**Background**
Inspection contractors check ship hulls, piers, tanks and dams for damage and corrosion. A diver is slow, costly and limited in depth. They need a small tethered underwater ROV that two people can carry to the water, that sends live pictures, and that measures steel thickness by touching the plate.

**Goals**
- Work in sea and fresh water to 300 m.
- Swim ahead and astern, turn, rise and dive; 93 N of thrust ahead at standstill.
- Float level and slightly light with the power off. Re-trimming between sea and fresh water needs no tools.
- Look from 70° up to 70° down, in the dark.
- Set the probe flat on a wall when the vehicle is up to 10° out of square, either way. Its height can be set over at least 70 mm.
- Survive full thrust against a wall through the probe, and a 220 N pull when hoisted by the tether.
- Parts of the drives that wear in the water are changed on site with hand tools.

**Constraints**
- With gauge and trim, at most 8.5 kg; without tether, at most 650 mm long, and able to pass an opening 320 mm wide and 300 mm high.
- Existing surface panel: 75 V DC, limited to 6 A (450 W).
- Existing tether: 9.5 mm diameter, two power cores and three twisted pairs, 3.5 ohm there and back at full length.
- Existing thickness gauge: a cylinder 62 mm across and 160 mm long, 550 g, 7 to 30 V, 150 mA. Its probe is 24 mm across and 42 mm long.
- Salt water, IP68, 0 to 50 °C.
- 300 vehicles a year. This is a professional tool in the upper middle of the market: reliability and repair count for more than the lowest price.

**Design reasoning**

**What depth and tether leave me**

At 300 m the sea presses with 1,025 × 9.81 × 300 = 3.0 MPa. At full length and 6 A the tether drops 21 V, so 54 V and 324 W arrive. Displacement must match mass, so the 8.5 kg limit also caps the volume.

**Three narrow tubes**

One wide hull could hold everything behind two seals. But drives that steer by their difference need spacing, and a hull 230 mm across and 200 mm long with round ends displaces 14.7 l. It would need 15 kg to sink. I use a central hull 100 mm across and two pods 57 mm across, with shafts 175 mm apart. Each pod has a lamp in front and a thruster behind. A third thruster stands upright over the hull. Sway, pitch and roll have no drive; foam above and ballast below keep the vehicle upright.

**Keeping 3 MPa out**

The hull is 6061-T6 with a 6 mm wall, bored to 3 mm where it has no ports. There the hoop stress is 3.0 × 50 / 3 = 50 MPa, far below yield at about 240 MPa. Even without ends a 3 mm tube buckles only at 2 × 69,000 / 0.89 × (3 / 97)³ = 4.6 MPa. The acrylic domes, 46 mm in radius and 5 mm thick, see about 3.0 × 46 / 10 = 14 MPa, the lamp domes up to 3.0 × 27.5 / 3.5 = 24 MPa. The wide shell of the pod cones thins to 2.3 mm under pressure, which gives 36 MPa.

Two 5 mm stainless rods on one diameter clamp both domes through 5 mm retaining rings. Four rods would squeeze the seals more evenly, but two leave four nuts to undo instead of eight. The price is a soft dome O-ring (50 Shore A) and a rod-nut torque of only 0.4 N m. Depth then presses the domes home.

Each pod hangs on a hollow boss with two M4 screws driven from inside the hull. The vehicle's 75 N, weights included, resting on the end of one duct 255 mm behind the joint, twists it with 19 N m. The screws clamp with about 5.5 kN, whose friction holds roughly 15 N m; a dowel takes the rest.

**Thrust from 324 W**

Each stern propeller must give 46.5 N. For a 100 mm disc the ideal power is 46.5^1.5 / √(2 × 1,025 × 0.00785) = 79 W. The motor gives 0.4 N m at 3,000 rpm, or 126 W, so the propeller needs 63% of the ideal.

A geared motor would be smaller but adds wear and noise. I drive directly with an outrunner of 75 rpm per volt, which reaches 4,050 rpm unloaded on 54 V. Flooded motors would need no shaft seals, but their magnets would collect rust from the plates being inspected. So the motors run dry.

At the 0.9 N m peak the 3.98 mm end of the 316 shaft sees 73 MPa in shear. The motor's bearings take the thrust, and a 685 bearing steadies the shaft beside the seal. A slit collet holds each propeller. Each duct stands on four aluminium rods that pass right through its wall, so the bond only keeps the rods from sliding.

The vertical motor hangs under the hull's roof, and its 65 mm propeller turns in a well through the float. It gives 0.1 N m at 4,500 rpm, or 47 W.

**Seals that come out by hand**

All three shafts take the same cartridge: two lip seals with oil between them, in a clear body that shows the oil. Undo the propeller nut, draw off propeller and collet, and the cartridge pulls out. The fitted collet stands 1 mm away and shuts it in.

**Seeing up and down**

A fixed lens covering 140° would spread the picture too thin. The camera tilts 80° each way about the dome's centre, so the lens looks squarely through the acrylic. Beyond about 77° the retaining ring covers its axis. A micro servo rated at 0.06 N m drives it through equal acetal gears; 60 g held 15 mm off the axis needs 0.009 N m. A second servo turns the lens in its 0.5 mm thread to focus.

The power board lies on an aluminium heat sink in the hull's floor, with the processor board above it and the compass board behind.

**Level in two waters**

The float is rigid foam of 300 kg/m³, which crushes at about twice the pressure at depth. The vehicle displaces about 7.5 l, so moving from sea to fresh water costs 7.5 × 25 g = 0.19 kg of lift. A 50 g steel weight counts for 44 g under water, so about four come out. Two hinged ballast pods have twelve pockets. A pull on a pin opens each pod, and the weights stand 6 mm proud for the fingers.

The acetal skid plate grows 0.55 mm more than the hull at 50 °C. It is fast to the front ring and slides 1 mm each way in the rear one.

**A probe that squares itself**

A rigid probe would need the pilot to align the vehicle. I hang it in a gimbal on four pins, free 15° each way and held by O-ring friction. Its arm bolts to an aluminium bracket at four heights, 28 mm apart.

At the top height, 93 N acts 78.5 mm above the middle of the bracket's foot: 7.3 N m. Through the front screw hole that gives about 60 MPa, a quarter of yield.

The head stands 37 mm to port, just beside the camera's line of sight. The thrusters must balance that offset, so with heading held the push is at most 46.5 / 0.711 = 65 N.

**Pull and power part ways**

The tether's pull goes through a snap hook into a wire-rope bridle, to the skid and to a loop round the termination. The electrical lead hangs slack. It enters a rubber block filled with polyurethane. Each core is soldered there in a bare joint, which stops water creeping along its strands. The power, data and video wires then pass down a hollow 316 post into the hull. A nine-way socket in the block feeds the gauge.

**Processes for 300 a year**

- **Metal shells:** round, so turned from aluminium, milled where they need ports, and anodised.
- **Domes, ducts and propellers:** each dome and duct is needed 600 times a year, and twisted blades are slow to mill, so all are moulded. Duct bores and propeller hubs carry 0.7° of draft.
- **Camera frame and motor shield:** sintered nylon, with no tool to pay for.
- **Skid plate, ballast rails and pods:** milled acetal sheet, which doesn't corrode.
- **Bought:** motors, servos, camera, bearings, lip seals, connectors and fasteners.

**Building and opening it**

The pods' middle tubes go on first, while the hull is empty. Then come the termination, vertical drive, stern drives and lamps. The board set slides in from behind, and its leads plug in from both open ends. The camera unit plugs in before the front ring closes. Domes, rods, ducts, seals and propellers follow, then skid and gauge, and last the float on one thumb screw.

**Check against the brief**

- **300 m, IP68:** the metal shells have margin; the acrylic's creep at 50 °C is to be worked out. The walls round the ports and the seals are to be tested under pressure, and each potted termination is tried at 45 bar.
- **Thrust of 93 N:** to be tested. At full tether length the stern shafts and lamps take 252 + 26 = 278 W, which leaves only 46 W for losses and electronics, so the lamps may have to be dimmed. Motors of 80% efficiency would alone lose 63 W; the propellers must then need less power. Full heave at the same time isn't available.
- **Mass:** 7.3 kg plus 0.4 kg of weights makes 7.7 of the 8.5 kg, by estimate; to be weighed.
- **Size:** met, 289 of 320 mm wide and 265 of 300 mm high; 524 mm long, or about 575 mm over the gauge cable's loop, of 650 mm.
- **View:** met for the picture's centre, which the retaining ring leaves free to about 77° each way, against 70°. Near the ends the ring hides part of the picture, and the thin probe lead crosses it above and below. The lamps are fixed and shine mainly ahead, so the light near the ends is to be tested.
- **Probe:** height met, 84 mm for the 70 mm asked. It turns 15° each way for the 10° asked, but set low, pitching can use up the rest. On paper the bracket holds full thrust; the gimbal is to be worked out, and a push test must confirm both.
- **Hoisting at 220 N:** to be tested, with each rope pulled to 500 N.
- **Trim without tools:** the means are there; level and lift are to be tested in a tank.
- **Wearing parts changed on site:** met for seals and propellers, with a wrench. The shafts wear under the seals too; their life is to be tested.
- **Salt water:** the 316 post sits on the anodised hull with only paste between and no anode; a soak test must show whether it needs one.
- **0 to 50 °C:** heat takes 0.55 of the skid's 1 mm, and swelling in water, about 0.2%, another 0.4 mm. That leaves almost nothing for tolerances, so the play must grow. The electronics are to be tested.
- **Cost:** not costed.

Weak spots still open:
- Over-tightened rod nuts bend the retaining rings; thicker ones are to be worked out.
- Supply current can turn the compass by a few degrees; the controller must correct for it.
- A hard push with the probe set low pitches the vehicle. To right 93 N × 78 mm, its 75 N would need 97 mm between weight and lift; the push must be capped there.
- A tether pull far off the axis can lay a bridle leg on the rear dome, which needs a guard.

One that can hurt: the lamps may burn only briefly in air, and a pod whose lamp is left on on deck could burn a hand. Still air takes about 10 W per m² and degree, so 13 W over the 0.030 m² of tube and cone would end 13 / (10 × 0.030) = 43 °C above the air. The controller must therefore dim the lamps to a tenth once no thruster has run for two minutes while the depth sensor reads less than 2 m, or fails. By then the thruster tube and lamp mount, 290 g together, are 13 × 120 / (290 × 0.9) = 6 °C warmer, and a tenth of the power holds them at about 4 °C. Thrust is to bring the full light back, and if the controller hangs, a watchdog is to restart it with the lamps off. None of this is in the model yet, whose lamp drivers hold a fixed current; before release it is to be added, and tested in still air.

design.py (build123d, millimetres) builds the pieces and their assembly, and ends with product, the parts list, where each made piece names the folder of its shop programs. Its other words: bodies: what moves as one, the first standing still; joins: how the copies of a body hold; joints: a tree, each at 0 in the pose drawn; stops: copies that meet at the end of a range; couples: gears, screws, belts and cables; cables: drawn only; order: each copy with the way it comes from, and how far; show: about six seconds of the product at work; yearly: how many are made in a year; spec: the ratings, loads, sizes and flows of such a product; drives: what moves each axis; tools: tool points with their payload; balances: it walks, flies, swims or balances; harnesses: wires and cables with their ends, holds and runs, cut to length. Part 1 of 4:

FILE: design.py
"""Tethered inspection submersible with an ultrasonic hull thickness gauge.

Places are given from the middle of the pressure hull: x forward, y to port, z up.
Round pieces are built about their own z axis.
"""
import functools
import math
from types import SimpleNamespace

from build123d import *


AXIS_Z = 328
SIDES = (1, -1)  # port, starboard
EDGE = 0.4  # edge break
LEAD_IN = 0.8  # chamfer that a seal or a thread passes
FIT = 0.1  # play of a spigot, on the diameter
PRESS = 0.1  # interference where one of two pieces is of plastic
CLEAR = {1.6: 1.8, 2: 2.4, 2.2: 2.6, 2.5: 2.9, 3: 3.4, 4: 4.5, 5: 5.5}  # clearance holes
COARSE = {1.6: 0.35, 2: 0.4, 2.5: 0.45, 3: 0.5, 4: 0.7, 5: 0.8, 6: 1}
PILOT = 1.75  # for thread-forming screws of 2.2
CORD, GROOVE_W, GROOVE_DEEP = 1.5, 2.1, 1.15  # small O-rings, squeezed by 23 per cent
BIG_CORD, BIG_GROOVE_W, BIG_GROOVE_DEEP = 2, 2.8, 1.5  # hull O-rings, squeezed by 25 per cent
PIN_D, PIN_L, LONG_PIN_L = 3, 8, 12  # dowels
PIN_TIGHT, PIN_EASY = PIN_D - 0.02, PIN_D + 0.03  # their reamed holes in metal

# Pressure hull
HULL_D, HULL_HALF = 100, 100
HULL_BORE = 88
HULL_BAY = [(HULL_BORE, -86), (94, -79), (94, -34), (HULL_BORE, -27)]  # bore and x: the wall is thinner where it has no ports
RING_PIN_D, RING_PIN_L, RING_PIN_OUT, RING_PIN_R = 2, 6, 1.5, 47.5  # a pin sets each hull ring upright, and with it camera, boards and compass
RING_FLANGE, RING_RIM = 4, 1
RING_SPIGOT, RING_BORE, RING_LIP_BORE, RING_LIP, RING_GROOVE_AT = 12, 81, 66, 3, 5.5
RING_HOLE_R, RING_HOLE_ANGLE = 36.5, 20
DOME_R, DOME_WALL, DOME_FLANGE_D, DOME_FLANGE = 46, 5, 97, 5
DOME_SEAL_D = 88
RETAINER_D, RETAINER_BORE, RETAINER_T, RETAINER_LUG_R, RETAINER_TAB_W = 104, 91.9, 5, 6.5, 48
ROD_D, ROD_R, ROD_ANGLE, ROD_L, ROD_THREAD = 5, 56, 30, 240, 10
BUSH_WALL, BUSH_FLANGE, BUSH_L = 0.75, 1, 4.5  # nylon bushes keep stainless steel off the aluminium
SKID_PLAY = 1  # the skid is fast to the front ring and slides in the rear one: against the hull it grows 0.55 at 50 C and shrinks 0.37 at 0 C
DOME_X = HULL_HALF + RING_FLANGE
RETAINER_X = DOME_X + DOME_FLANGE
LIP_X = HULL_HALF - RING_SPIGOT

# Ports in the hull's roof
SENSOR_X, VERTICAL_X, POST_X = 70, 33, -14
PORT_D, PORT_SEAT_Z, PORT_COLLAR, PORT_SEAL_D = 12, 48.5, 20, 14  # M12 x 1, sensor and post
GLAND_D, GLAND_SEAT_Z, GLAND_COLLAR, GLAND_SHANK, GLAND_BORE = 16, 48, 27, 11.5, 6  # M16 x 1
GLAND_AF, GLAND_H, COLLAR_H = 28, 9, 4
SADDLE_RIM, SADDLE_CORNER = 2, 8  # a square saddle under each hexagon covers its spot face
SENSOR_AF, SENSOR_H, CELL_D, CELL_H = 21, 8.5, 10, 8
SENSOR_SHANK, SENSOR_RELIEF, CELL_Z, SENSOR_BORE = 7, 1.6, 1.5, 6

# Termination: heights from the post's seat
POST_D, POST_FLANGE, POST_SHANK, POST_BORE, POST_WINDOW = 14, 4, 16, 8, 6.5
POST_AF, POST_HEX, STUD_D, STUD_TOP = 11, 4.5, 9, 52.5
BLOCK_L, BLOCK_W, BLOCK_H, BLOCK_FOOT_W, BLOCK_FOOT_H, BLOCK_FOOT_R, TOWER_H = 82, 24, 21, 30, 3.5, 12, 32.5
BOOT_L, BOOT_FROM, BOOT_W, TETHER_H, TETHER_D = 44, 10, 15, 28.5, 9.5
BOOT_PANEL, BLOCK_RIB, BLOCK_LEDGE = (20, 4, 0.6), (4, 18, 23), (-44, -14, 13.5, 1.5)
SOCKET_H, SOCKET_SIZE = 13.5, (19, 10, 14)
CORES_H, POST_BORE_TOP = 27.4, 31
JACKET_LIP_D, JACKET_LIP, JACKET_BOND = 9, 3, 15  # a lip squeezes the lead, whose jacket goes on into the resin
ROOM_W, BOOT_ROOM_W, ROOM_FRONT = 17, 11, 11  # the block's hollow, under the socket's roof and up in the boot
DAMS_AT, DAMS_R = 7, 3.6  # beyond the jacket the cores are spread on a circle, and each is soldered to its tail
CUP_D, CUP_L = 1.6, 4  # the socket's solder cups
SADDLE_W, SADDLE_Z = 22, 39.5

# Joint between hull and side pod
SPACER_X, HULL_FLAT_Y, POD_FLAT, SEAT_Y = 46, 46, 21, 43.5
SPACER_D, BOSS_D, BOSS_BORE, BOSS_FLOOR = 38, 28, 24, 11
BOSS_SEAT, BOSS_GAP, BOSS_PIN = 2, 0.5, (8.5, 7)  # the boss enters the pod, so it centres it and walls the O-ring in; a dowel keeps the pod level
SPACER_FLANGE_D, SPACER_FLANGE_AF, SPACER_FLANGE = 36, 33, 2.5
SPACER_SEAT = (SPACER_FLANGE_D + 1, SPACER_FLANGE_AF + FIT, 11)
SEAL_122, SEAL_122_RECESS = (28.24, 2.62), (35, 2.05)  # AS568 size 122
POD_SCREW_PITCH, WIRE_HOLE_D, WIRE_HOLE_AT = 14, 7.5, 7.5

# Side pods
POD_Y, POD_D, SEAM_X, TUBE_L = 87.5, 57, -5, 83
POD_SEAL_D, POD_SEAL_L, POD_THREAD, POD_PITCH, POD_THREAD_L, RELIEF = 52, 8, 50, 1.5, 8, 3  # M50 x 1.5
POD_BORE, POD_ROOM, POD_WALL_AT, POD_CORNER = 45, (27, 80), 11, 10.5  # the wall stays thick only toward the hull
LAMP_ROOM_D, LAMP_ROOM, LAMP_SEAT_D, LAMP_SPIGOT = 42, (78, 96), 29, 3
SEAM_GAP = 0.3  # the cone seats on the motor mount, not on the tube's end
POD_JOINT = POD_SEAL_L + POD_THREAD_L + RELIEF
CONE_L, CONE_END_D = 90, 42.5
CONE_BORE, CONE_FLOOR, CONE_FLOOR_D = 45, 85, 34
CONE_BAY = [(CONE_BORE, 0), (51, 7), (51, 36), (CONE_BORE, 64)]
CONE_STEP_D, CONE_STEP_L, NECK_D, NECK_BORE, NECK_END = 36, 7, 18, 8, 148
MOTOR_D, MOTOR_L, MOTOR_PCD, MOTOR_SHAFT, MOTOR_PILOT, MOTOR_PILOT_H = 42, 60, 25, 18, 18, 2
MOTOR_BASE, STACK_D, STACK, BELL_END = 10, 35, (17, 47), 6
MOUNT_D, MOUNT_T, MOUNT_PIN_R, MOUNT_PIN_IN, MOTOR_LEAD_R = 47.5, 6, 17, 5.5, 16
MOTOR_FACE = 1 - POD_JOINT  # the end of the cone's spigot
COUPLING_D, COUPLING_L, SET_SCREW_AT = 14, 22, 5
SHAFT_D, SHAFT_FLAT, FLAT_L = 5, 0.5, 4.2
TRACK_D = 4  # the size of shaft that seals and collets take
GROUND_D = TRACK_D - 0.02  # the shaft there, so that its collet slides on by hand
BEARING_D, BEARING_W, BEARING_RING = 11, 5, 6.9  # 685
BEARING_SEAT = BEARING_D - 0.01  # M7 fit
HUB_L, HUB_END_D = 58, 22
DUCT_FROM, DUCT_L, DUCT_D, DUCT_END_D, DUCT_BORE, DUCT_LIP, DUCT_INLET = 68, 46, 114, 106.5, 102, 2, 3.8
STRUT_D, STRUTS, STRUT_ANGLE = 4.8, 4, 30
STRUT_L, STRUT_MITRE = 83, 55  # it goes right through the duct's wall, and ends flush under a wipe of epoxy, which isn't drawn
STRUT_FOOT_R, STRUT_SUNK = 13.8, 1.5  # where its hole leaves the hub's seat, and how far in the rod begins
GLUE_HOLE_D, GLUE_HOLE_AT = 2, 8.2  # from the duct's lip: it trims the slanting hole's two thin edges, and the epoxy goes in by it
DRAFT = math.tan(math.radians(0.7))

# Lamps
LAMP_D, LAMP_L, LAMP_COLLAR_D, LAMP_COLLAR_L = 55, 81, 59, 23
LAMP_WALL = 3.5
LAMP_PLATE_D, LAMP_PLATE, LED_BOARD_D, LAMP_SCREW_R, LAMP_WIRE_AT, LAMP_WIRE_HOLE = 45, 7, 42, 17.5, 7, 9
LED_BOARD_T = 0.8  # thin, so that short vias carry the emitters' heat to the lamp mount
REFLECTOR_D, REFLECTOR_L, REFLECTOR_THROAT, REFLECTOR_FLANGE = 29, 12, 20, 3

# Cartridge seals
CARTRIDGE_D, CARTRIDGE_L, CARTRIDGE_SPIGOT_D, CARTRIDGE_SPIGOT = 16, 13, 14, 7
OIL_ROOM_D, OIL_ROOM, CORE_WAIST, PINHOLE = 12, (1.5, 7.5), 6.5, 0.8
LIP_SEAL_D, LIP_SEAL_W, SEAL_WASHER_T = 8 - PRESS, 2, 1.5  # the seat of seals and washer
SEAL_BACKING, CORE_BORE = TRACK_D + 0.5, TRACK_D + 0.3  # bores of body and core: they clear the shaft and back the seals' heels

# Propellers. The nose lengthens the hub toward the seal. A blade row is: distance from the shaft, leading edge, trailing edge, thickness.
PROP_HUB_D, PROP_HUB_L, BLADES, BLADE_LAND = 11, 19, 3, 0.8
STERN_PROP = SimpleNamespace(d=100, pitch=62, nose=10, rows=[(3.4, -3, 2.6, 8.5), (10, -6.5, 4.6, 5), (18, -9, 9, 3.1), (26, -10, 15.5, 2.2), (34, -8.5, 25, 1.7), (42, -3.5, 36, 1.4), (50.5, 8, 48, 1.2)])
VERTICAL_PROP = SimpleNamespace(d=65, pitch=34, nose=0, rows=[(3.4, -3, 3, 3), (9, -6, 6, 2.4), (14, -8, 9, 2), (19, -9, 11.5, 1.7), (24, -8.5, 12.5, 1.5), (28.5, -5.5, 12, 1.3), (33, 2, 8, 1.1)])
COLLET_D, COLLET_CONE_D, COLLET_LAND, COLLET_CONE, COLLET_L, COLLET_SLIT = 6, 8, 1, 6, 32.5, 0.6
COLLET_GRIP, COLLET_SLIT_L, COLLET_BORE_L = 13, 14, 15  # the slit runs on past the shaft's end
PROP_GAP = 1  # each collet stands so near its cartridge that this can't leave its seat

# Vertical drive
V_FACE_Z, V_MOUNT_L, V_MOUNT_W, V_SCREW_SEAT, SHIELD_SCREW_H = 32, 42, 38, 6, 5
V_MOTOR_D, V_MOTOR_L, V_BASE, V_STACK_D, V_TUBE_L, V_HUB_D, V_HUB_L = 38, 26, 4, 30, 18, 12, 5
WAVE_H, CLIP_PLAY = 0.2, 0.05  # the wave washer as fitted: the sea presses it flat, and it then carries the shaft
CLIP_AT, CLIP_GROOVE_D, CLIP_GROOVE_W = MOTOR_PILOT_H + WAVE_H - CLIP_PLAY, 4, 0.75  # DIN 6799
SHIELD_WALL, SHIELD_DEEP, SHIELD_TAB_W, BRIDGE_Y = 1.2, 28, 10, 26

# Heat sink and boards
BOARD_T, BOARD_W, SINK_TOP, STANDOFF_L = 1.6, 60, -30.5, 25
SINK_FRONT, PAD_T = 82, 0.5
POWER_BOARD, PROCESSOR_BOARD = (-86, 62), (-72, -11)  # from x to x
STANDOFFS = [(x, s * 24) for x in (-67, -16) for s in SIDES]
BOARD_SCREWS = [(57.5, s * 10) for s in SIDES]
MOTOR_PLUG_X, INLET_X, LAMP_PLUG_Y = 48, -81, 23  # the plugs stand where fingers reach them from the hull's open ends
LEAD_POCKETS = [(MOTOR_PLUG_X, 0, 9, 52), (INLET_X, 0, 9, 14), *[(INLET_X, s * LAMP_PLUG_Y, 8, 8) for s in SIDES]]  # room under their pins
LEAD_POCKET_DEEP, LEAD_POCKET_R = 2.6, 3.5
NAV_W, NAV_FROM, NAV_R = 44, 12, 40
DESICCANT, DESICCANT_X = (18, 38, 6.5), 72.5
POWER_Z = SINK_TOP + PAD_T
PROCESSOR_Z = POWER_Z + BOARD_T + STANDOFF_L

# Camera unit, from the tilt axis in the dome's centre
TILT_RANGE, FOCUS_RANGE = 80, 80
TILT_MODULE, TILT_TEETH, FOCUS_MODULE, FOCUS_TEETH, GEAR_W, BACKLASH = 1, 32, 0.8, 25, 4, 0.12
TILT_GEAR_Y, TRUNNION_D, TRUNNION_L, TRUNNION_SCREW_Y, PIVOT_D, PIVOT_L, RUN = 23.3, 6, 9.6, 15.6, 3, 8, 0.3
BASE_D, BASE_T, CHEEK_R, BASE_WINDOW_H = 80, 3, 6, 46
CRADLE_Y, CRADLE_WALL, CRADLE_H, CRADLE_X, CRADLE_T = (-27.7, 17.7), 3, 38, 4, 2.5
CAMERA_W, CAMERA_L, CAMERA_SCREW, HOLDER_D, HOLDER_L = 26, 16, 10, 16, 8
LENS_THREAD, LENS_PITCH, LENS_D, LENS_L, LENS_IN, FOCUS_GEAR_X = 12, 0.5, 14, 14, 7.5, 13.8  # S-mount, M12 x 0.5
COVER_X, COVER_R, COVER_WALL, COVER_POSTS = (12, 21.5), 13, 1.2, [(-9, s * 16) for s in SIDES]
TILT_SERVO = SimpleNamespace(length=22.8, width=12.2, ears=32.3, ear_t=2.5, holes=27.8, up=6.8, down=15.9, axis=6.1, collar=4, spline=4.8, screw=2)
FOCUS_SERVO = SimpleNamespace(length=18, width=8.6, ears=27, ear_t=1.5, holes=23, up=4.5, down=11, axis=4.5, collar=2.5, spline=3.9, screw=1.6)
SPLINE_H, SERVO_BOSS_D, PILOT_DEEP = 3, 5.5, 7.6
FINGER_Y, FINGER_L = (20, 25), 7
TIE_LUG_Y, TIE_LUG_L, TIE_LUG_H = -32, 20, 10
TILT_CENTRES, FOCUS_CENTRES = TILT_MODULE * TILT_TEETH, FOCUS_MODULE * FOCUS_TEETH

# Splitter. A bump is: x, radius at the hull, radius at its top, height.
SPLITTER_T, SPLITTER_KNEE = 1.5, 40  # it leaves the hull 40 degrees from the top
SPLITTER_PLAN = [(70, 101), (-44, 101), (-23, 22)]
BUMPS = [(SENSOR_X, 15, 13.5, 59), (VERTICAL_X, 20, 17.5, 63)]
HOOD, BUMP_FOOT_Z, BUMP_EDGE = (17, 13.5, PORT_SEAT_Z + TOWER_H + 0.2), 42, 2

# Float: half plans (x, y, corner radius) at the foot and head of the wings and of the spine
WING_FOOT, WING_FOOT_Z = [(106, 36, 60), (76, 133, 16), (5, 135, 200), (-46, 121, 20), (-96, 40, 20)], 22
WING_HEAD, WING_HEAD_Z = [(119, 38, 60), (84, 136, 16), (0, 138, 200), (-66, 124, 20), (-136, 42, 20)], 120
WING_CROWN = [(-140, 84), (-50, 105), (40, 116), (85, 109), (130, 84)]  # x, height on the centreline
WING_FALL = [(0, 0), (40, 6), (70, 20), (105, 41), (145, 66)]  # y, drop from there
SPINE_FOOT, SPINE_FOOT_Z = [(113, 46, 52), (40, 77, 90), (-183, 39, 26)], 75
SPINE_HEAD, SPINE_HEAD_Z = [(77, 40, 44), (30, 67, 66), (-181, 36, 26)], 124.5
SPINE_TAPER, WING_EDGE, WING_HEM, SPINE_EDGE, SPINE_HEM, SPINE_BLEND = 1.8, 13, 4, 11, 6, 6
BROW_X, BROW_R = 10, 240  # ahead of this the spine's top curves down
WELL_D, WELL_THROAT_Z, WELL_EDGE = 67.5, 95, 2
WASH_X, WASH = (2, 64), [(30, 76, 20), (122, 42, 10), (126, 15)]  # the wash leaves under the wings
TUNNEL_W, TUNNEL_Z, TUNNEL_END = 38, 87, -150
PLUG_X, PLUG_D, TAIL_PLUG_D, TAIL_PLUG_Z, PLUG_T = (-63, -131), 52, 25, 98, 3
THUMB_SEAT_Z, THUMB_D, THUMB_L, THUMB_H = 110, 14, 16, 18
FOAM_DENSITY = 300  # kg/m3, rigid and closed-cell: it crushes at about 6 MPa, twice the sea's pressure at 300 m

# Skid and ballast
SKID_TOP, SKID_T, SKID_W, SKID_SHOULDER, SKID_SCREW_Y = -53, 12, 108, (-100, -78, 70, 91), 8
SKID_CENTRE_HOLES = [57.5 - 18.5 * k for k in range(7)]
SKID_EDGE = 1.5  # round on the edges of plate, rails and pods
SKID_SIDE_HOLES, STRAIN_X = (78, 54, 47, -35, -44, -62, -85), -85
RAIL_W, RAIL_HALF, RAIL_TOP, RAIL_H, BALLAST_H, RAIL_SCREWS = 16, 148, -52, 16, 27, (-40, 46)
HINGE_X, HINGE_DROP, TONGUE_W, TONGUE_R, FORK_L, HINGE_D, RELEASE_D, BALLAST_SWING = 133, 8, 7, 7, 13, 4, 5, 45
HEEL_WINDOW_L, HEEL_BAR_DROP = 17, HINGE_DROP + TONGUE_R + 1  # under the hinge a bar closes the pod's fork, behind a window
RAIL_TIE_D, AFT_TIE, FORE_TIE = 4, (-137, 6.5), (126, 9.5)  # cable ties pass through the rail and over its back, clear of the pod
HINGE_RING_D, HINGE_RING_SEAT = 7, 1.45  # an O-ring on each side of the tongue brakes the pod, so that it opens slower than its weights would fall
WEIGHT_W, WEIGHT_L, WEIGHT_PROUD, WEIGHT_PLAY, DRAIN_D = 10, 25, 6, 0.4, 5  # the weights stand out of the open pod, for the fingers
PAIR_X, WEIGHT_PITCH = (-83, 0, 83), 33
WEIGHT_X = [x - s * WEIGHT_PITCH / 2 for x in PAIR_X for s in SIDES]
WEIGHT_POCKET, WEIGHT_ROOF = (WEIGHT_L + 4.8, WEIGHT_W + WEIGHT_PLAY, 3.2), (WEIGHT_PITCH + WEIGHT_L + 8, WEIGHT_W + 1, 3.5)
# With the gauge fitted and no weights, 7.29 kg displace 7.53 l. Eight weights leave it level and 0.8 N light in the sea; fresh water takes four.
TRIM = ((0, 1, 2), (0, 1, 2, 3, 4))  # the pockets, port and starboard, that are filled for the sea
SHOE_W, SHOE_L, SHOE_T, SHOE_SCREW_X, SHOE_HOLES = 11, 252, 3, 46, (-122, -110, -58, 0, 34, 58, 110)
DRAINS = [x for x in SHOE_HOLES if any(abs(x - pair) < WEIGHT_PITCH for pair in PAIR_X)]
RAIL_Y = (SKID_W + RAIL_W) / 2
BALLAST_SIDE = (2 * RAIL_HALF, RAIL_H + BALLAST_H, RAIL_H + 2)
SKID_MID, SKID_BOTTOM = SKID_TOP - SKID_T / 2, SKID_TOP - SKID_T
SPLIT_Z = RAIL_TOP - RAIL_H

# Thickness gauge and probe holder
GAUGE_D, GAUGE_L, GAUGE_X, GAUGE_Z, GAUGE_GLAND, GAUGE_GLAND_DROP = 62, 160, -12, -100, 10, 6
CLAMP_L, CLAMP_W, CLAMP_GAP, CLAMP_EAR, CAP_H, CLAMP_SCREWS, CLAMP_BORE = 52, 84, 2, 12, 37, (34, 72), 7.6
CLAMP_X, CLAMP_FIXING = SKID_CENTRE_HOLES[4], 18.5
BRACKET_X, BRACKET_Z = (154, 178), (-90, 16)
BRACKET_T, BRACKET_Y, BRACKET_NECK, BRACKET_SCREWS = 8, 45, 15, (20, 64)  # its foot is screwed under the skid plate
ARM_X, ARM_H, ARM_T, ARM_TIE_X = (152, 258), 18, 8, 236
ARM_HOLES = [160 + 12 * k for k in range(3)]  # two reaches; at the shorter the arm's tail stays 3 clear of the dome
ARM_SCREWS = ARM_HOLES[:2]
PROBE_Z, PROBE_D, PROBE_BACK, PROBE_NOSE, PROBE_PLUG_AT, PROBE_PLUG_D, PROBE_PLUG_L = 6, 24, 24, 18, 19, 7, 38
ARM_HEIGHTS = [PROBE_Z - 28 * k for k in range(4)]  # the arm is set in one of four pairs of holes
HEAD_D, HEAD_FLANGE_D, HEAD_FLANGE, HEAD_L, HEAD_RING = 46, 60, 6, 33, 8
BALL_D, BALL_HALF, HEAD_BORE, HEAD_BACK, HEAD_FIXING, HEAD_WINDOW, SWIVEL = 30, 16, 36, 3, 5, 21, 15
GIMBAL_D, GIMBAL_W, GIMBAL_GAP = 41, 8, 1.25  # the probe swings on four pins; an O-ring on each holds it, and a push of 6 N squares it on a wall
PROBE_COLLAR, BALL_NECK = 28, 14  # the probe's collar bears on the ball, which ends short of its plug
BALL_RIM_D, BALL_RIM, PROBE_SCREW_AT = 34, 6.5, 12.5  # two set screws in the ball's rim clamp the probe
PROBE_Y = BRACKET_Y - (BRACKET_T + ARM_T) / 2  # the head stands just beside the camera's line of sight

# Tether connector
CONNECTOR_AT, CONNECTOR_D, CONNECTOR_L = (-279, -32, -186), 23, 50
LOCK_SLEEVE_L, LOCK_SLEEVE_BORE = 42, 17
HOOK_L, HOOK_D, HOOK_ENDS = 60, 6, (7.5, 12)
GRIP_AT, GRIP_L, GRIP_WALL, GRIP_EYE_R, GRIP_CORD = (-274, 36, -235), 110, 1.2, 6, 2.5
GRIP_EYE_DROP = HOOK_L - 1.5 * HOOK_D + GRIP_EYE_R - GRIP_CORD / 2 - FIT  # the grip's eye lies in the hook's wide end
HOOK_AT = (-293, 0, GRIP_EYE_DROP + GRIP_EYE_R + GRIP_CORD / 2 - AXIS_Z)

# Strain relief
ROPE_D, SLEEVE_SIZE = 2, (6.4, 3.6, 8)  # wire rope of 1.5 in a nylon coat; it is stripped under the swages, and drawn whole
LOOP_Z = PORT_SEAT_Z + BLOCK_FOOT_H + ROPE_D / 2
FORK_AT = (-200, 0, 0)  # on the hull's axis, so that both legs clear the dome when they are taut
FORK_BOOT_L, FORK_BOOT_WALL = 22, 0.6
THIMBLE_R, THIMBLE_WALL, THIMBLE_ANGLE, THIMBLE_LEG, THIMBLE_THROAT = 5.6, 0.6, 20, 10, 20  # R is to the middle of the rope
THIMBLE_AT = (*HOOK_AT[:2], HOOK_AT[2] + THIMBLE_R - THIMBLE_WALL - (HOOK_D + ROPE_D + FIT) / 2)
SLEEVES = [((-103, 0, 52.4), (-1, 0, 0), (0, 1, 0)), (FORK_AT, (-1, 0, 0), (0, 0, 1)),  # place, way and width of the swages of loop, fork and eye
           ((*THIMBLE_AT[:2], THIMBLE_AT[2] + THIMBLE_THROAT), (0, 0, -1), (0, 1, 0))]


def thread(male, d, start, end, pitch=None):
    """A thread between two points, or between two heights on the z axis."""
    start, end = ([0, 0, p] if isinstance(p, (int, float)) else list(p) for p in (start, end))
    return {"male": male, "d": d, "pitch": pitch or COARSE[d], "from": start, "to": end}


def tapped(d, mouths, way, depth, pitch=None):
    """Tapped holes that run one way from their mouths."""
    return [thread(False, d, m, [a + depth * b for a, b in zip(m, way)], pitch) for m in mouths]


def polar(radius, angle):
    return radius * math.cos(math.radians(angle)), radius * math.sin(math.radians(angle))


UPPER_HOLES = [polar(RING_HOLE_R, 90 + s * RING_HOLE_ANGLE) for s in SIDES]
LOWER_HOLES = [(u, -v) for u, v in UPPER_HOLES]
MOTOR_HOLES = [polar(MOTOR_PCD / 2, 45 + 90 * k) for k in range(4)]
LAMP_HOLES = [(s * LAMP_SCREW_R, 0) for s in SIDES]
RODS = [polar(s * ROD_R, ROD_ANGLE) for s in SIDES]  # upper port and lower starboard: on one diameter, they clamp the domes without the skid
CLAMP_HOLES = [(a * CLAMP_SCREWS[0] / 2, b * CLAMP_SCREWS[1] / 2) for a in SIDES for b in SIDES]
SKID_HOLES = [(x, 0) for x in (*SKID_CENTRE_HOLES, STRAIN_X)] + [(x, s * SKID_SCREW_Y) for x in SKID_SIDE_HOLES for s in SIDES] + [(x, BRACKET_Y) for x in BRACKET_SCREWS]
NOZZLE_SCREWS = [(*polar(1, s * 45 - 90), 0) for s in SIDES]  # underneath
PROBE_SCREWS = [(1, 0, 0), (0, 1, 0)]  # to port and on top
SKID_END_X = (RETAINER_X, SKID_PLAY - RETAINER_X)
TIE_HOLES = [(ARM_TIE_X - ARM_X[1] + s * 4, 0) for s in SIDES]
BELL_SCREWS = [(*polar(1, 120 * k), 0) for k in range(3)]
TUBE_END = TUBE_L + POD_JOINT
SPACER_L = POD_Y - POD_FLAT - HULL_FLAT_Y
BOSS_L = POD_Y - POD_FLAT - SEAT_Y + BOSS_SEAT - BOSS_GAP
SEAT_DEEP = CARTRIDGE_SPIGOT + 0.2
STERN_SHAFT_AT = MOTOR_FACE + MOTOR_L + MOTOR_SHAFT  # it butts on the motor's shaft, whose bearings take the thrust
COUPLING_AT, FLAT_AT = STERN_SHAFT_AT - COUPLING_L / 2, COUPLING_L / 2 - SET_SCREW_AT
STERN_COLLET_AT = NECK_END + CARTRIDGE_L + PROP_GAP
STERN_SHAFT_L = STERN_COLLET_AT + COLLET_GRIP - STERN_SHAFT_AT
STERN_TRACK_AT = NECK_END - SEAT_DEEP - STERN_SHAFT_AT
V_COLLET_Z = GLAND_SEAT_Z + GLAND_H + CARTRIDGE_L + PROP_GAP
V_SHAFT_TOP, V_TRACK_AT = V_COLLET_Z + COLLET_GRIP - V_FACE_Z, 14

THREADS = {
    "Hull tube": tapped(PORT_D, [(SENSOR_X, 0, PORT_SEAT_Z)], (0, 0, -1), 5.2, 1),
    "Front hull ring": tapped(2.5, [(*p, RING_LIP - RING_SPIGOT) for p in UPPER_HOLES + LOWER_HOLES], (0, 0, -1), RING_LIP),
    "Rear hull ring": tapped(2.5, [(*p, RING_LIP - RING_SPIGOT) for p in UPPER_HOLES], (0, 0, -1), RING_LIP),
    "Hull rod": [thread(True, ROD_D, s * ROD_L / 2, s * (ROD_L / 2 - ROD_THREAD)) for s in SIDES],
    "Thruster tube": [thread(False, POD_THREAD, POD_SEAL_L, POD_JOINT - RELIEF, POD_PITCH),
                      thread(True, POD_THREAD, TUBE_END, TUBE_END - POD_THREAD_L, POD_PITCH),
                      *tapped(4, [(BOSS_SEAT - POD_FLAT, 0, SPACER_X - SEAM_X + s * POD_SCREW_PITCH / 2) for s in SIDES], (1, 0, 0), POD_FLAT - BOSS_SEAT - POD_WALL_AT),
                      *tapped(2.5, [(*p, TUBE_END) for p in LAMP_HOLES], (0, 0, -1), TUBE_END - LAMP_ROOM[1])],
    "Tail cone": [thread(True, POD_THREAD, MOTOR_FACE, MOTOR_FACE + POD_THREAD_L, POD_PITCH),
                  *[t for u, v, _ in NOZZLE_SCREWS for t in tapped(3, [(u * CONE_STEP_D / 2, v * CONE_STEP_D / 2, CONE_L + CONE_STEP_L / 2)], (-u, -v, 0), 7)]],
    "Coupling": tapped(4, [(COUPLING_D / 2, 0, z) for z in (SET_SCREW_AT, COUPLING_L - SET_SCREW_AT)], (-1, 0, 0), COUPLING_D / 2 - 1.2),
    **{name: [thread(True, COLLET_D, COLLET_L + kind.nose, COLLET_L + kind.nose - 8.5)] for name, kind in (("Collet", STERN_PROP), ("Vertical collet", VERTICAL_PROP))},
    "Lamp dome": [thread(False, POD_THREAD, POD_SEAL_L + 1, POD_JOINT - 1, POD_PITCH)],
    "Vertical gland": [thread(True, GLAND_D, -GLAND_SHANK, -3.5, 1)],
    "Vertical mount": [thread(False, GLAND_D, MOTOR_PILOT_H + EDGE, HULL_BORE / 2 - V_FACE_Z, 1),
                       *[t for s in SIDES for t in tapped(2.5, [(s * V_MOUNT_L / 2, 0, SHIELD_SCREW_H)], (-s, 0, 0), 6)]],
    "Sensor housing": [thread(True, PORT_D, -SENSOR_SHANK, -SENSOR_RELIEF, 1)],
    "Termination post": [thread(True, PORT_D, -POST_SHANK, -6, 1), *tapped(5, [(0, 0, STUD_TOP)], (0, 0, -1), 9)],
    "Heat sink": [*tapped(3, [(*p, 0) for p in STANDOFFS + BOARD_SCREWS], (0, 0, -1), 7.5),
                  *tapped(2.5, [(-LIP_X, u, v - SINK_TOP) for u, v in LOWER_HOLES], (1, 0, 0), 6.5)],
    "Skid plate": [*tapped(4, [(*p, -SKID_T / 2) for p in SKID_HOLES], (0, 0, 1), SKID_T),
                   *[t for s, x in zip(SIDES, SKID_END_X) for t in tapped(4, [(x, k * SKID_SCREW_Y, 0) for k in SIDES], (-s, 0, 0), 15.5)],
                   *[t for s in SIDES for t in tapped(4, [(x, s * SKID_W / 2, 0) for x in RAIL_SCREWS], (0, -s, 0), 15.5)]],
    "Ballast pod": tapped(4, [(s * SHOE_SCREW_X, 0, -BALLAST_H) for s in SIDES], (0, 0, 1), 10),
    "Clamp base": tapped(4, [(*p, CLAMP_GAP / 2) for p in CLAMP_HOLES], (0, 0, 1), CLAMP_EAR),
    "Probe bracket": tapped(4, [(x, z, BRACKET_T) for z in ARM_HEIGHTS for x in ARM_SCREWS], (0, 0, -1), BRACKET_T),
    "Probe arm": tapped(3, [(0, s * HEAD_FIXING, 0) for s in SIDES], (-1, 0, 0), 8.5),
    "Probe ball": [t for u, v, _ in PROBE_SCREWS for t in tapped(3, [(u * BALL_RIM_D / 2, v * BALL_RIM_D / 2, PROBE_SCREW_AT)], (-u, -v, 0), (BALL_RIM_D - PROBE_D) / 2 + RUN)],
    "Stern motor stator": tapped(3, [(*p, 0) for p in MOTOR_HOLES], (0, 0, 1), 6),
    "Vertical motor stator": tapped(3, [(*p, 0) for p in MOTOR_HOLES], (0, 0, -1), V_BASE),
    "Vertical motor bell": [t for u, v, _ in BELL_SCREWS for t in tapped(3, [(u * V_HUB_D / 2, v * V_HUB_D / 2, V_HUB_L / 2 - V_MOTOR_L)], (-u, -v, 0), 4.2)],
    "Camera": [thread(False, LENS_THREAD, HOLDER_L, 0, LENS_PITCH), *tapped(2, [(s * CAMERA_SCREW, s * CAMERA_SCREW, 0) for s in SIDES], (0, 0, -1), 4.5)],
    "Tilt gear": tapped(2, [(TRUNNION_D / 2 - 1, 0, TRUNNION_SCREW_Y - TILT_GEAR_Y)], (-1, 0, 0), TRUNNION_D - 1),
    "Lens": [thread(True, LENS_THREAD, -LENS_IN, 0, LENS_PITCH)],
    "Tilt servo output": tapped(TILT_SERVO.screw, [(0, 0, TILT_SERVO.up + TILT_SERVO.collar + SPLINE_H)], (0, 0, -1), 3.5),
    "Focus servo output": tapped(FOCUS_SERVO.screw, [(0, 0, FOCUS_SERVO.up + FOCUS_SERVO.collar + SPLINE_H)], (0, 0, -1), 3.5),
    "Standoff": [thread(True, 3, 0, -6), *tapped(3, [(0, 0, STANDOFF_L)], (0, 0, -1), 7)],
    "Float screw": [thread(True, 5, 0, -THUMB_L)],
}

UP = (Align.CENTER, Align.CENTER, Align.MIN)
DOWN = (Align.CENTER, Align.CENTER, Align.MAX)


# ---------------------------------------------------------------- sketches that several pieces use

def outline(*corners, on=Plane.XY):
    """A face through corners (u, v). A third number rounds the corner, or chamfers it if negative; a bare number between two corners is the radius of an arc."""
    points = [(c, corners[k - 1]) for k, c in enumerate(corners) if isinstance(c, tuple)]
    with BuildSketch() as sketch:
        with BuildLine():
            for k, (corner, before) in enumerate(points):
                if isinstance(before, tuple):
                    Line(before[:2], corner[:2])
                else:
                    RadiusArc(points[k - 1][0][:2], corner[:2], before)
        make_face()
        for u, v, size in (c for c, _ in points if len(c) > 2):
            vertex = sketch.vertices().sort_by_distance((u, v, 0))[0]
            if size > 0:
                fillet(vertex, size)
            else:
                chamfer(vertex, -size)
    face = sketch.sketch.face()
    return on * (face if face.normal_at().Z > 0 else -face)


def half_section(*corners):
    """Half the section of a round piece, through corners (diameter, z)."""
    return outline(*[(c[0] / 2, *c[1:]) if isinstance(c, tuple) else c for c in corners], on=Plane.XZ)


def both_sides(half):
    """A plan from its port half."""
    return [*half, *[(c[0], -c[1], *c[2:]) for c in half[::-1]]]


def both_hands(half):
    """A cross-section from its port half."""
    return [*half, *[(-c[0], *c[1:]) if isinstance(c, tuple) else c for c in half[::-1]]]


def groove(d, floor, middle, width):
    """The corners of a groove in a diameter, in the order of rising z."""
    return (d, middle - width / 2), (floor, middle - width / 2), (floor, middle + width / 2), (d, middle + width / 2)


def tap_holes(piece):
    """The tapped holes of a piece, each with the run-on of its core drill."""
    holes = []
    for t in THREADS[piece]:
        if not t["male"] and t["d"] <= GLAND_D:
            way = Vector(t["to"]) - Vector(t["from"])
            mouth = Plane(t["from"], z_dir=way)
            holes += [Solid.make_cylinder(t["d"] / 2, way.length, mouth), Solid.make_cylinder((t["d"] - t["pitch"]) / 2, 2 * t["pitch"], mouth.offset(way.length))]
    return holes


def gear_outline(module, teeth):
    """Involute teeth, 20 degrees, one of them on +x."""
    pitch_r, pressure = module * teeth / 2, math.radians(20)
    base_r, root_r, tip_r = pitch_r * math.cos(pressure), pitch_r - 1.25 * module, pitch_r + module
    involute = lambda a: math.tan(a) - a
    half = lambda r: math.degrees((math.pi * module / 2 - BACKLASH) / (2 * pitch_r) + involute(pressure) - involute(math.acos(min(base_r / r, 1))))
    edges = []
    for a in (360 * k / teeth for k in range(teeth)):
        for s in SIDES:
            edges += [Edge.make_line(polar(root_r, a + s * half(base_r)), polar(base_r, a + s * half(base_r))),
                      Edge.make_three_point_arc(*[polar(r, a + s * half(r)) for r in (base_r, pitch_r, tip_r)])]
        edges += [Edge.make_line(polar(tip_r, a - half(tip_r)), polar(tip_r, a + half(tip_r))),
                  Edge.make_line(polar(root_r, a + half(base_r)), polar(root_r, a + 360 / teeth - half(base_r)))]
    face = Face(Wire(edges))
    return face if face.normal_at().Z > 0 else -face


def at(x, y, z, way=(0, 0, 1), across=None):
    """A place whose z axis points along way, and whose x axis along across."""
    return Plane((x, y, z), x_dir=across or ((0, way[0], 0) if abs(way[0]) == 1 else (1, 0, 0)), z_dir=way).location


FORE, AFT, PORT, STARBOARD, ABOVE, BELOW = (1, 0, 0), (-1, 0, 0), (0, 1, 0), (0, -1, 0), (0, 0, 1), (0, 0, -1)


# ---------------------------------------------------------------- pressure hull

def make_hull_tube():
    with BuildPart() as hull:
        revolve(outline((-HULL_HALF, HULL_BORE / 2, -LEAD_IN), *[(x, d / 2) for d, x in HULL_BAY], (HULL_HALF, HULL_BORE / 2, -LEAD_IN),
                        (HULL_HALF, HULL_D / 2, -EDGE), (-HULL_HALF, HULL_D / 2, -EDGE)), Axis.X)
        with Locations(*[at(s * HULL_HALF, 0, RING_PIN_R, (s, 0, 0)) for s in SIDES]):
            Hole((RING_PIN_D - PRESS) / 2, RING_PIN_L - RING_PIN_OUT)
        for x, seat, d, collar in ((SENSOR_X, PORT_SEAT_Z, PORT_D, PORT_COLLAR), (VERTICAL_X, GLAND_SEAT_Z, GLAND_D, GLAND_COLLAR), (POST_X, PORT_SEAT_Z, PORT_D, PORT_COLLAR)):
            with Locations((x, 0, seat)):
                Cylinder((collar + 1) / 2, HULL_D, align=UP, mode=Mode.SUBTRACT)  # spot face
                if x == VERTICAL_X:  # the gland's plain neck is this O-ring's inner wall
                    Hole(d / 2 + GROOVE_W, GROOVE_DEEP)
                if x != SENSOR_X:
                    Hole((d + FIT) / 2, seat / 2)
        with BuildSketch(Plane.XY.offset(PORT_SEAT_Z)):  # O-ring grooves
            with Locations((SENSOR_X, 0), (POST_X, 0)):
                Circle(PORT_SEAL_D / 2 + GROOVE_W)
                Circle(PORT_SEAL_D / 2, mode=Mode.SUBTRACT)
        extrude(amount=-GROOVE_DEEP, mode=Mode.SUBTRACT)
        add(tap_holes("Hull tube"), mode=Mode.SUBTRACT)
        for s in SIDES:
            with Locations(at(SPACER_X, s * HULL_FLAT_Y, 0, (0, s, 0))):
                Cylinder((SPACER_D + 0.4) / 2, HULL_D, align=UP, mode=Mode.SUBTRACT)
                Hole((BOSS_D + FIT) / 2, HULL_FLAT_Y / 2)
        with BuildSketch(Plane.XZ):  # seats inside, whose straight sides keep the pods level
            with Locations((SPACER_X, 0)):
                RectangleRounded(*SPACER_SEAT)
        extrude(amount=SEAT_Y, both=True, mode=Mode.SUBTRACT)
    return hull.part


def hull_ring(piece, clearance_holes):
    register, top = DOME_FLANGE_D + 0.4, RING_FLANGE + RING_RIM
    with BuildPart() as ring:
        revolve(half_section((RING_LIP_BORE, -RING_SPIGOT, -EDGE), (HULL_BORE - FIT, -RING_SPIGOT, -LEAD_IN),
                             *groove(HULL_BORE - FIT, HULL_BORE - 2 * BIG_GROOVE_DEEP, -RING_GROOVE_AT, BIG_GROOVE_W), (HULL_BORE - FIT, 0),
                             (HULL_D, 0, -EDGE), (HULL_D, top, -EDGE), (register, top), (register, RING_FLANGE), (RING_BORE, RING_FLANGE, -EDGE),
                             (RING_BORE, RING_LIP - RING_SPIGOT), (RING_LIP_BORE, RING_LIP - RING_SPIGOT, -EDGE)), Axis.Z)
        with BuildSketch(Plane.XY.offset(RING_FLANGE)):  # groove for the dome's O-ring
            Circle((DOME_SEAL_D + BIG_CORD + BIG_GROOVE_W) / 2)
            Circle((DOME_SEAL_D + BIG_CORD - BIG_GROOVE_W) / 2, mode=Mode.SUBTRACT)
        extrude(amount=-BIG_GROOVE_DEEP, mode=Mode.SUBTRACT)
        with Locations(at(0, RING_PIN_R, 0, BELOW)):
            Hole((RING_PIN_D + 2 * FIT) / 2, RING_PIN_OUT + RUN)
        add(tap_holes(piece), mode=Mode.SUBTRACT)
        if clearance_holes:
            with Locations(*clearance_holes):
                Hole(CLEAR[2.5] / 2)
    return ring.part


def make_front_hull_ring():
    return hull_ring("Front hull ring", [])


def make_rear_hull_ring():
    return hull_ring("Rear hull ring", LOWER_HOLES)


def make_main_dome():
    inner = DOME_R - DOME_WALL
    with BuildPart() as dome:
        revolve(half_section((2 * inner, 0), (DOME_FLANGE_D, 0), (DOME_FLANGE_D, 2.8), (DOME_FLANGE_D - 4 * DRAFT * DOME_FLANGE, DOME_FLANGE),
                             (2 * math.sqrt(DOME_R ** 2 - DOME_FLANGE ** 2), DOME_FLANGE), -DOME_R, (0, DOME_R), (0, inner), inner), Axis.Z)
    return dome.part


def make_retaining_ring():
    with BuildPart() as ring:
        with BuildSketch() as plan:
            Circle(RETAINER_D / 2)
            with Locations(*RODS):
                Circle(RETAINER_LUG_R)
            with Locations((0, SKID_BOTTOM / 2)):
                RectangleRounded(RETAINER_TAB_W, -SKID_BOTTOM, 2)
            fillet([v for v in plan.vertices() if abs(math.hypot(v.X, v.Y) - RETAINER_D / 2) < 0.01 and abs(v.Y) > 1], 12)
            Circle(RETAINER_BORE / 2, mode=Mode.SUBTRACT)
        extrude(amount=RETAINER_T)
        with Locations(*RODS):
            Hole(ROD_D / 2 + BUSH_WALL + FIT)
        with Locations(*[(s * SKID_SCREW_Y, SKID_MID) for s in SIDES]):
            Hole(4 / 2 + BUSH_WALL + FIT)
    return ring.part


def make_hull_rod():
    with BuildPart() as rod:
        Cylinder(ROD_D / 2, ROD_L)
        chamfer(rod.edges().filter_by(GeomType.CIRCLE), EDGE)
    return rod.part


def make_inner_spacer():
    """A cup that reaches from inside the hull to the pod: it takes the screws, carries the O-rings and passes the wires."""
    with BuildPart() as spacer:
        revolve(half_section((BOSS_BORE, -SPACER_FLANGE, -LEAD_IN), (SPACER_FLANGE_D, -SPACER_FLANGE, -EDGE), (SPACER_FLANGE_D, 0), (BOSS_D, 0),
                             (BOSS_D, BOSS_L, -EDGE), (0, BOSS_L), (0, BOSS_L - BOSS_FLOOR), (BOSS_BORE, BOSS_L - BOSS_FLOOR)), Axis.Z)
        Box(2 * SPACER_FLANGE_D, SPACER_FLANGE_AF, 3 * BOSS_L, mode=Mode.INTERSECT)
        with GridLocations(POD_SCREW_PITCH, 0, 2, 1):
            Hole(CLEAR[4] / 2)
        with GridLocations(0, 2 * WIRE_HOLE_AT, 1, 2):
            Hole(WIRE_HOLE_D / 2)
        with Locations((*BOSS_PIN, BOSS_L)):
            Hole(PIN_TIGHT / 2, PIN_L / 2 + 0.5)
    return spacer.part


def make_outer_spacer():
    recess, deep = SEAL_122_RECESS
    with BuildPart() as spacer:
        revolve(half_section((recess, 0), (SPACER_D, 0, -EDGE), (SPACER_D, SPACER_L, -EDGE), (recess, SPACER_L), (recess, SPACER_L - deep),
                             (BOSS_D + FIT, SPACER_L - deep), (BOSS_D + FIT, deep), (recess, deep)), Axis.Z)
    return spacer.part


def make_sensor_housing():
    with BuildPart() as housing:
        revolve(half_section((SENSOR_BORE, -SENSOR_SHANK, -EDGE), (PORT_D, -SENSOR_SHANK, -LEAD_IN),
                             (PORT_D, -SENSOR_RELIEF), (PORT_D - 1.4, -SENSOR_RELIEF), (PORT_D - 1.4, 0), (PORT_COLLAR, 0), (PORT_COLLAR, COLLAR_H),
                             (SENSOR_AF + 3, COLLAR_H, -EDGE), (SENSOR_AF + 3, SENSOR_H, -1), (CELL_D + FIT, SENSOR_H, -EDGE), (CELL_D + FIT, CELL_Z), (SENSOR_BORE, CELL_Z)), Axis.Z)
        with BuildSketch():
            RegularPolygon(SENSOR_AF / 2, 6, major_radius=False)
        extrude(amount=SENSOR_AF, both=True, mode=Mode.INTERSECT)
    return housing.part


def port_saddle(collar, seat):
    with BuildPart() as saddle:
        with BuildSketch(Plane.XY.offset(COLLAR_H - RUN)):
            RectangleRounded(collar + 2 * SADDLE_RIM, collar + 2 * SADDLE_RIM, SADDLE_CORNER)
        extrude(amount=-2 * COLLAR_H)
        with Locations(at(0, 0, -seat, FORE)):
            Cylinder(HULL_D / 2, 2 * collar, mode=Mode.SUBTRACT)
        Hole(collar / 2 + RUN)
    return saddle.part


def make_gland_saddle():
    return port_saddle(GLAND_COLLAR, GLAND_SEAT_Z)


def make_sensor_saddle():
    return port_saddle(PORT_COLLAR, PORT_SEAT_Z)


# ---------------------------------------------------------------- termination

POST_WINDOWS = [at(0, 0, z, AFT) for z in (SOCKET_H, CORES_H)]  # the wires come into the post here


def make_termination_post():
    with BuildPart() as post:
        revolve(half_section((POST_BORE, -POST_SHANK, -EDGE), (PORT_D, -POST_SHANK, -LEAD_IN), (PORT_D, 0), (PORT_COLLAR, 0), (PORT_COLLAR, POST_FLANGE), (POST_D, POST_FLANGE),
                             (POST_D, TOWER_H + POST_HEX), (STUD_D, TOWER_H + POST_HEX), (STUD_D, STUD_TOP, -LEAD_IN), (0, STUD_TOP), (0, POST_BORE_TOP), (POST_BORE, POST_BORE_TOP)), Axis.Z)
        with BuildSketch(Plane.XY.offset(TOWER_H)):
            Circle(POST_D)
            RegularPolygon(POST_AF / 2, 6, major_radius=False, mode=Mode.SUBTRACT)
        extrude(amount=POST_HEX, mode=Mode.SUBTRACT)
        with Locations(*POST_WINDOWS):
            Cylinder(POST_WINDOW / 2, POST_D, align=UP, mode=Mode.SUBTRACT)
        add(tap_holes("Termination post"), mode=Mode.SUBTRACT)
    return post.part

@functools.cache
def termination_skin():
    with BuildPart() as block:
        for width, top, corner in ((BLOCK_FOOT_W, BLOCK_FOOT_H, BLOCK_FOOT_R), (BLOCK_W, BLOCK_H, 2)):
            plan = outline((0, -width / 2), -width / 2, (width / 2, 0), -width / 2, (0, width / 2), (-BLOCK_L, width / 2, corner), (-BLOCK_L, -width / 2, corner), on=Plane.XY.offset(-2))
            extrude(plan, top + 2)
            fillet(block.edges().group_by(Axis.Z)[-1], 1.5)
        Cylinder(BLOCK_W / 2 - 0.5, TOWER_H, align=UP)
        fillet(block.edges().group_by(Axis.Z)[-1], 1.5)
        boot = outline((BOOT_W / 2, BLOCK_H / 2), (BOOT_W / 2, TETHER_H + BOOT_W / 2, 5), (-BOOT_W / 2, TETHER_H + BOOT_W / 2, 5), (-BOOT_W / 2, BLOCK_H / 2), on=Plane.YZ.offset(-BOOT_L))
        extrude(boot, BOOT_L - BOOT_FROM)
        with Locations((-(BOOT_L + BOOT_FROM) / 2, 0, TETHER_H + BOOT_W / 2)):  # sunk panel
            Box(*BOOT_PANEL, align=DOWN, mode=Mode.SUBTRACT)
        with Locations((-BOOT_L - BLOCK_RIB[0] / 2, 0)):  # rib between boot and socket
            Box(*BLOCK_RIB, align=UP)
        start, end, height, deep = BLOCK_LEDGE
        with Locations(*[((start + end) / 2, s * BLOCK_W / 2, height) for s in SIDES]):  # the flanks step in beside the boot
            Box(end - start, 2 * deep, BLOCK_H, align=UP, mode=Mode.SUBTRACT)
        with Locations(at(0, 0, -PORT_SEAT_Z, FORE)):  # the saddle keeps it from turning on the hull
            Cylinder(HULL_D / 2, 2 * HULL_HALF, mode=Mode.SUBTRACT)
    return block.part


def termination_room():
    """The block's hollow. It is open underneath, so that an iron reaches the socket's cups and tweezers spread the cores."""
    _, height, deep = SOCKET_SIZE
    with BuildPart() as room:
        for width, roof, corner, back in ((ROOM_W, SOCKET_H + height / 2, 2, BLOCK_L - deep), (BOOT_ROOM_W, TETHER_H + BOOT_ROOM_W / 2, 5, BOOT_L - JACKET_LIP)):
            extrude(outline(*both_hands([(width / 2, -2), (width / 2, roof, corner)]), on=Plane.YZ.offset(-back)), back - ROOM_FRONT)
        add(termination_skin(), mode=Mode.INTERSECT)
    return room.part


def make_termination_block():
    """A shell, moulded over the post. It holds tether lead and accessory socket, and is then filled with resin."""
    width, height, deep = SOCKET_SIZE
    with BuildPart() as block:
        add(termination_skin())
        Hole(POST_D / 2)
        Cylinder(PORT_COLLAR / 2, POST_FLANGE, align=UP, mode=Mode.SUBTRACT)
        with Locations(at(-BOOT_L, 0, TETHER_H, AFT)):
            Hole(JACKET_LIP_D / 2, JACKET_LIP)
        add(termination_room(), mode=Mode.SUBTRACT)
        with Locations(*POST_WINDOWS):
            Cylinder(POST_WINDOW / 2, ROOM_FRONT, align=UP, mode=Mode.SUBTRACT)
        with Locations(at(-BLOCK_L, 0, SOCKET_H, AFT)):
            Box(width, height, 2 * deep, mode=Mode.SUBTRACT)
    return block.part


def make_potting():
    """Resin, poured under vacuum into the upturned block and, once that has gelled, into the post.

    It blocks the water by its bond: to the post's blasted bore, to rubber and jacket, all roughened and primed, and to the bare solder of dams and cups.
    """
    with BuildPart() as resin:
        with Locations((0, 0, -POST_SHANK)):
            Cylinder(POST_BORE / 2, POST_SHANK + POST_BORE_TOP, align=UP)
        with Locations(*POST_WINDOWS):
            Cylinder(POST_WINDOW / 2, ROOM_FRONT, align=UP)
        add(termination_room())
        with Locations(at(-BLOCK_L, 0, SOCKET_H, AFT)):
            add(make_accessory_socket(), mode=Mode.SUBTRACT)
    return resin.part


def make_saddle_washer():
    with BuildPart() as washer:
        Box(SADDLE_W, SADDLE_W, HULL_D / 2 - SADDLE_Z, align=UP)
        with Locations(at(0, 0, -SADDLE_Z, FORE)):
            Cylinder(HULL_BORE / 2, 2 * SADDLE_W, mode=Mode.INTERSECT)
        Hole(PORT_D / 2 + 0.25)
    return washer.part


# ---------------------------------------------------------------- side pods

def pod_room():
    with BuildSketch() as room:
        Circle(POD_BORE / 2)
        with Locations((-POD_WALL_AT, 0)):
            Rectangle(POD_D, POD_D, align=(Align.MAX, Align.CENTER), mode=Mode.SUBTRACT)
        fillet(room.vertices().group_by(Axis.X)[0], POD_CORNER)
    return room.sketch


def make_thruster_tube():
    seal, relief, seat = POD_SEAL_D - FIT, POD_THREAD - 2.4, MOUNT_T - MOTOR_FACE
    with BuildPart() as tube:
        revolve(half_section((POD_SEAL_D, SEAM_GAP, -LEAD_IN), (POD_D, SEAM_GAP, -EDGE), (POD_D, TUBE_L, -EDGE), (seal, TUBE_L),
                             *groove(seal, POD_SEAL_D - 2 * GROOVE_DEEP, TUBE_L + POD_SEAL_L / 2, GROOVE_W),
                             (seal, TUBE_L + POD_SEAL_L), (relief, TUBE_L + POD_SEAL_L), (relief, TUBE_END - POD_THREAD_L), (POD_THREAD, TUBE_END - POD_THREAD_L),
                             (POD_THREAD, TUBE_END, -1), (LAMP_SEAT_D, TUBE_END, -EDGE), (LAMP_SEAT_D, LAMP_ROOM[1]), (LAMP_ROOM_D, LAMP_ROOM[1]),
                             (LAMP_ROOM_D, LAMP_ROOM[0]), (2 * POD_WALL_AT - 2, LAMP_ROOM[0]), (2 * POD_WALL_AT - 2, POD_ROOM[0]), (POD_BORE, POD_ROOM[0]),
                             (POD_BORE, seat), (MOUNT_D, seat), (MOUNT_D, POD_JOINT),
                             (POD_THREAD + 0.6, POD_JOINT), (POD_THREAD + 0.6, POD_JOINT - RELIEF), (POD_THREAD, POD_JOINT - RELIEF), (POD_THREAD, POD_SEAL_L), (POD_SEAL_D, POD_SEAL_L)), Axis.Z)
        extrude(Pos(0, 0, POD_ROOM[0]) * pod_room(), POD_ROOM[1] - POD_ROOM[0], mode=Mode.SUBTRACT)
        with Locations(at(-POD_FLAT, 0, SPACER_X - SEAM_X, AFT, ABOVE)):
            Cylinder((SPACER_D + 0.2) / 2, POD_D, align=UP, mode=Mode.SUBTRACT)
            Hole((BOSS_D + FIT) / 2, BOSS_SEAT)
            with GridLocations(0, 2 * WIRE_HOLE_AT, 1, 2):
                Hole(WIRE_HOLE_D / 2, POD_FLAT - 3)
            with Locations((BOSS_PIN[0], -BOSS_PIN[1])):
                Hole(PIN_EASY / 2, BOSS_SEAT + PIN_L / 2)
        with Locations(at(-MOUNT_PIN_R, 0, POD_ROOM[0], BELOW)):
            Hole(PIN_TIGHT / 2, MOUNT_PIN_IN)
        add(tap_holes("Thruster tube"), mode=Mode.SUBTRACT)
    return tube.part


def make_tail_cone():
    seal, relief, start, fall = POD_SEAL_D - FIT, POD_THREAD - 2.4, MOTOR_FACE, (POD_D - CONE_END_D) / 2
    bearing_floor = NECK_END - SEAT_DEEP - BEARING_W
    with BuildPart() as cone:
        revolve(half_section((CONE_BORE, start, -EDGE), (POD_THREAD, start, -1), (POD_THREAD, start + POD_THREAD_L), (relief, start + POD_THREAD_L),
                             (relief, 1 - POD_SEAL_L), (seal, 1 - POD_SEAL_L), *groove(seal, POD_SEAL_D - 2 * GROOVE_DEEP, -POD_SEAL_L / 2, GROOVE_W), (seal, 0),
                             (POD_D, 0, -EDGE), (POD_D, 12), -((CONE_L - 12) ** 2 + fall ** 2) / (2 * fall), (CONE_END_D, CONE_L), (CONE_STEP_D, CONE_L),
                             (CONE_STEP_D, CONE_L + CONE_STEP_L, -LEAD_IN), (NECK_D, CONE_L + CONE_STEP_L, 1), (NECK_D, NECK_END, -EDGE),
                             (CARTRIDGE_SPIGOT_D, NECK_END, -EDGE), (CARTRIDGE_SPIGOT_D, NECK_END - SEAT_DEEP), (BEARING_SEAT, NECK_END - SEAT_DEEP, -EDGE), (BEARING_SEAT, bearing_floor),
                             (NECK_BORE, bearing_floor), (NECK_BORE, CONE_FLOOR), (CONE_FLOOR_D, CONE_FLOOR), *CONE_BAY[::-1]), Axis.Z)
        add(tap_holes("Tail cone"), mode=Mode.SUBTRACT)
    return cone.part


def make_motor_mount():
    """It slides into the tube onto a dowel, without turning, and the cone clamps it."""
    with BuildPart() as mount:
        revolve(half_section((MOTOR_PILOT, 0, -EDGE), (MOUNT_D - FIT / 2, 0), (MOUNT_D - FIT / 2, MOUNT_T, -EDGE), (MOTOR_PILOT, MOUNT_T)), Axis.Z)
        with Locations(*MOTOR_HOLES):
            Hole(CLEAR[3] / 2)
        with GridLocations(2 * MOUNT_PIN_R, 0, 2, 1):  # one serves to port, one to starboard
            Hole((PIN_D + 2 * FIT) / 2)
        with Locations((0, MOTOR_LEAD_R)):
            Hole(WIRE_HOLE_D / 2)
    return mount.part


def make_coupling():
    with BuildPart() as coupling:
        revolve(half_section((SHAFT_D, 0, -EDGE), (COUPLING_D, 0, -EDGE), (COUPLING_D, COUPLING_L, -EDGE), (SHAFT_D, COUPLING_L, -EDGE)), Axis.Z)
        add(tap_holes("Coupling"), mode=Mode.SUBTRACT)
    return coupling.part


def make_stern_shaft():
    with BuildPart() as shaft:
        revolve(half_section((0, 0), (SHAFT_D, 0, -EDGE), (SHAFT_D, STERN_TRACK_AT), (GROUND_D, STERN_TRACK_AT), (GROUND_D, STERN_SHAFT_L, -EDGE), (0, STERN_SHAFT_L)), Axis.Z)
        with Locations((SHAFT_D / 2, 0, FLAT_AT)):  # the set screw stands between the flat's two shoulders, so the shaft can't be drawn out
            Box(2 * SHAFT_FLAT, SHAFT_D, FLAT_L, mode=Mode.SUBTRACT)
    return shaft.part


STRUT_TURNS = [Rot(0, 0, 45 + 360 * k / STRUTS) for k in range(STRUTS)]
STRUT_FEET = [turn * Pos(STRUT_FOOT_R, 0, CONE_STEP_L) * Rot(0, STRUT_ANGLE, 0) * Pos(0, 0, STRUT_SUNK) for turn in STRUT_TURNS]
GLUE_HOLES = [turn * at(DUCT_D / 2, 0, DUCT_FROM + GLUE_HOLE_AT, FORE) for turn in STRUT_TURNS]
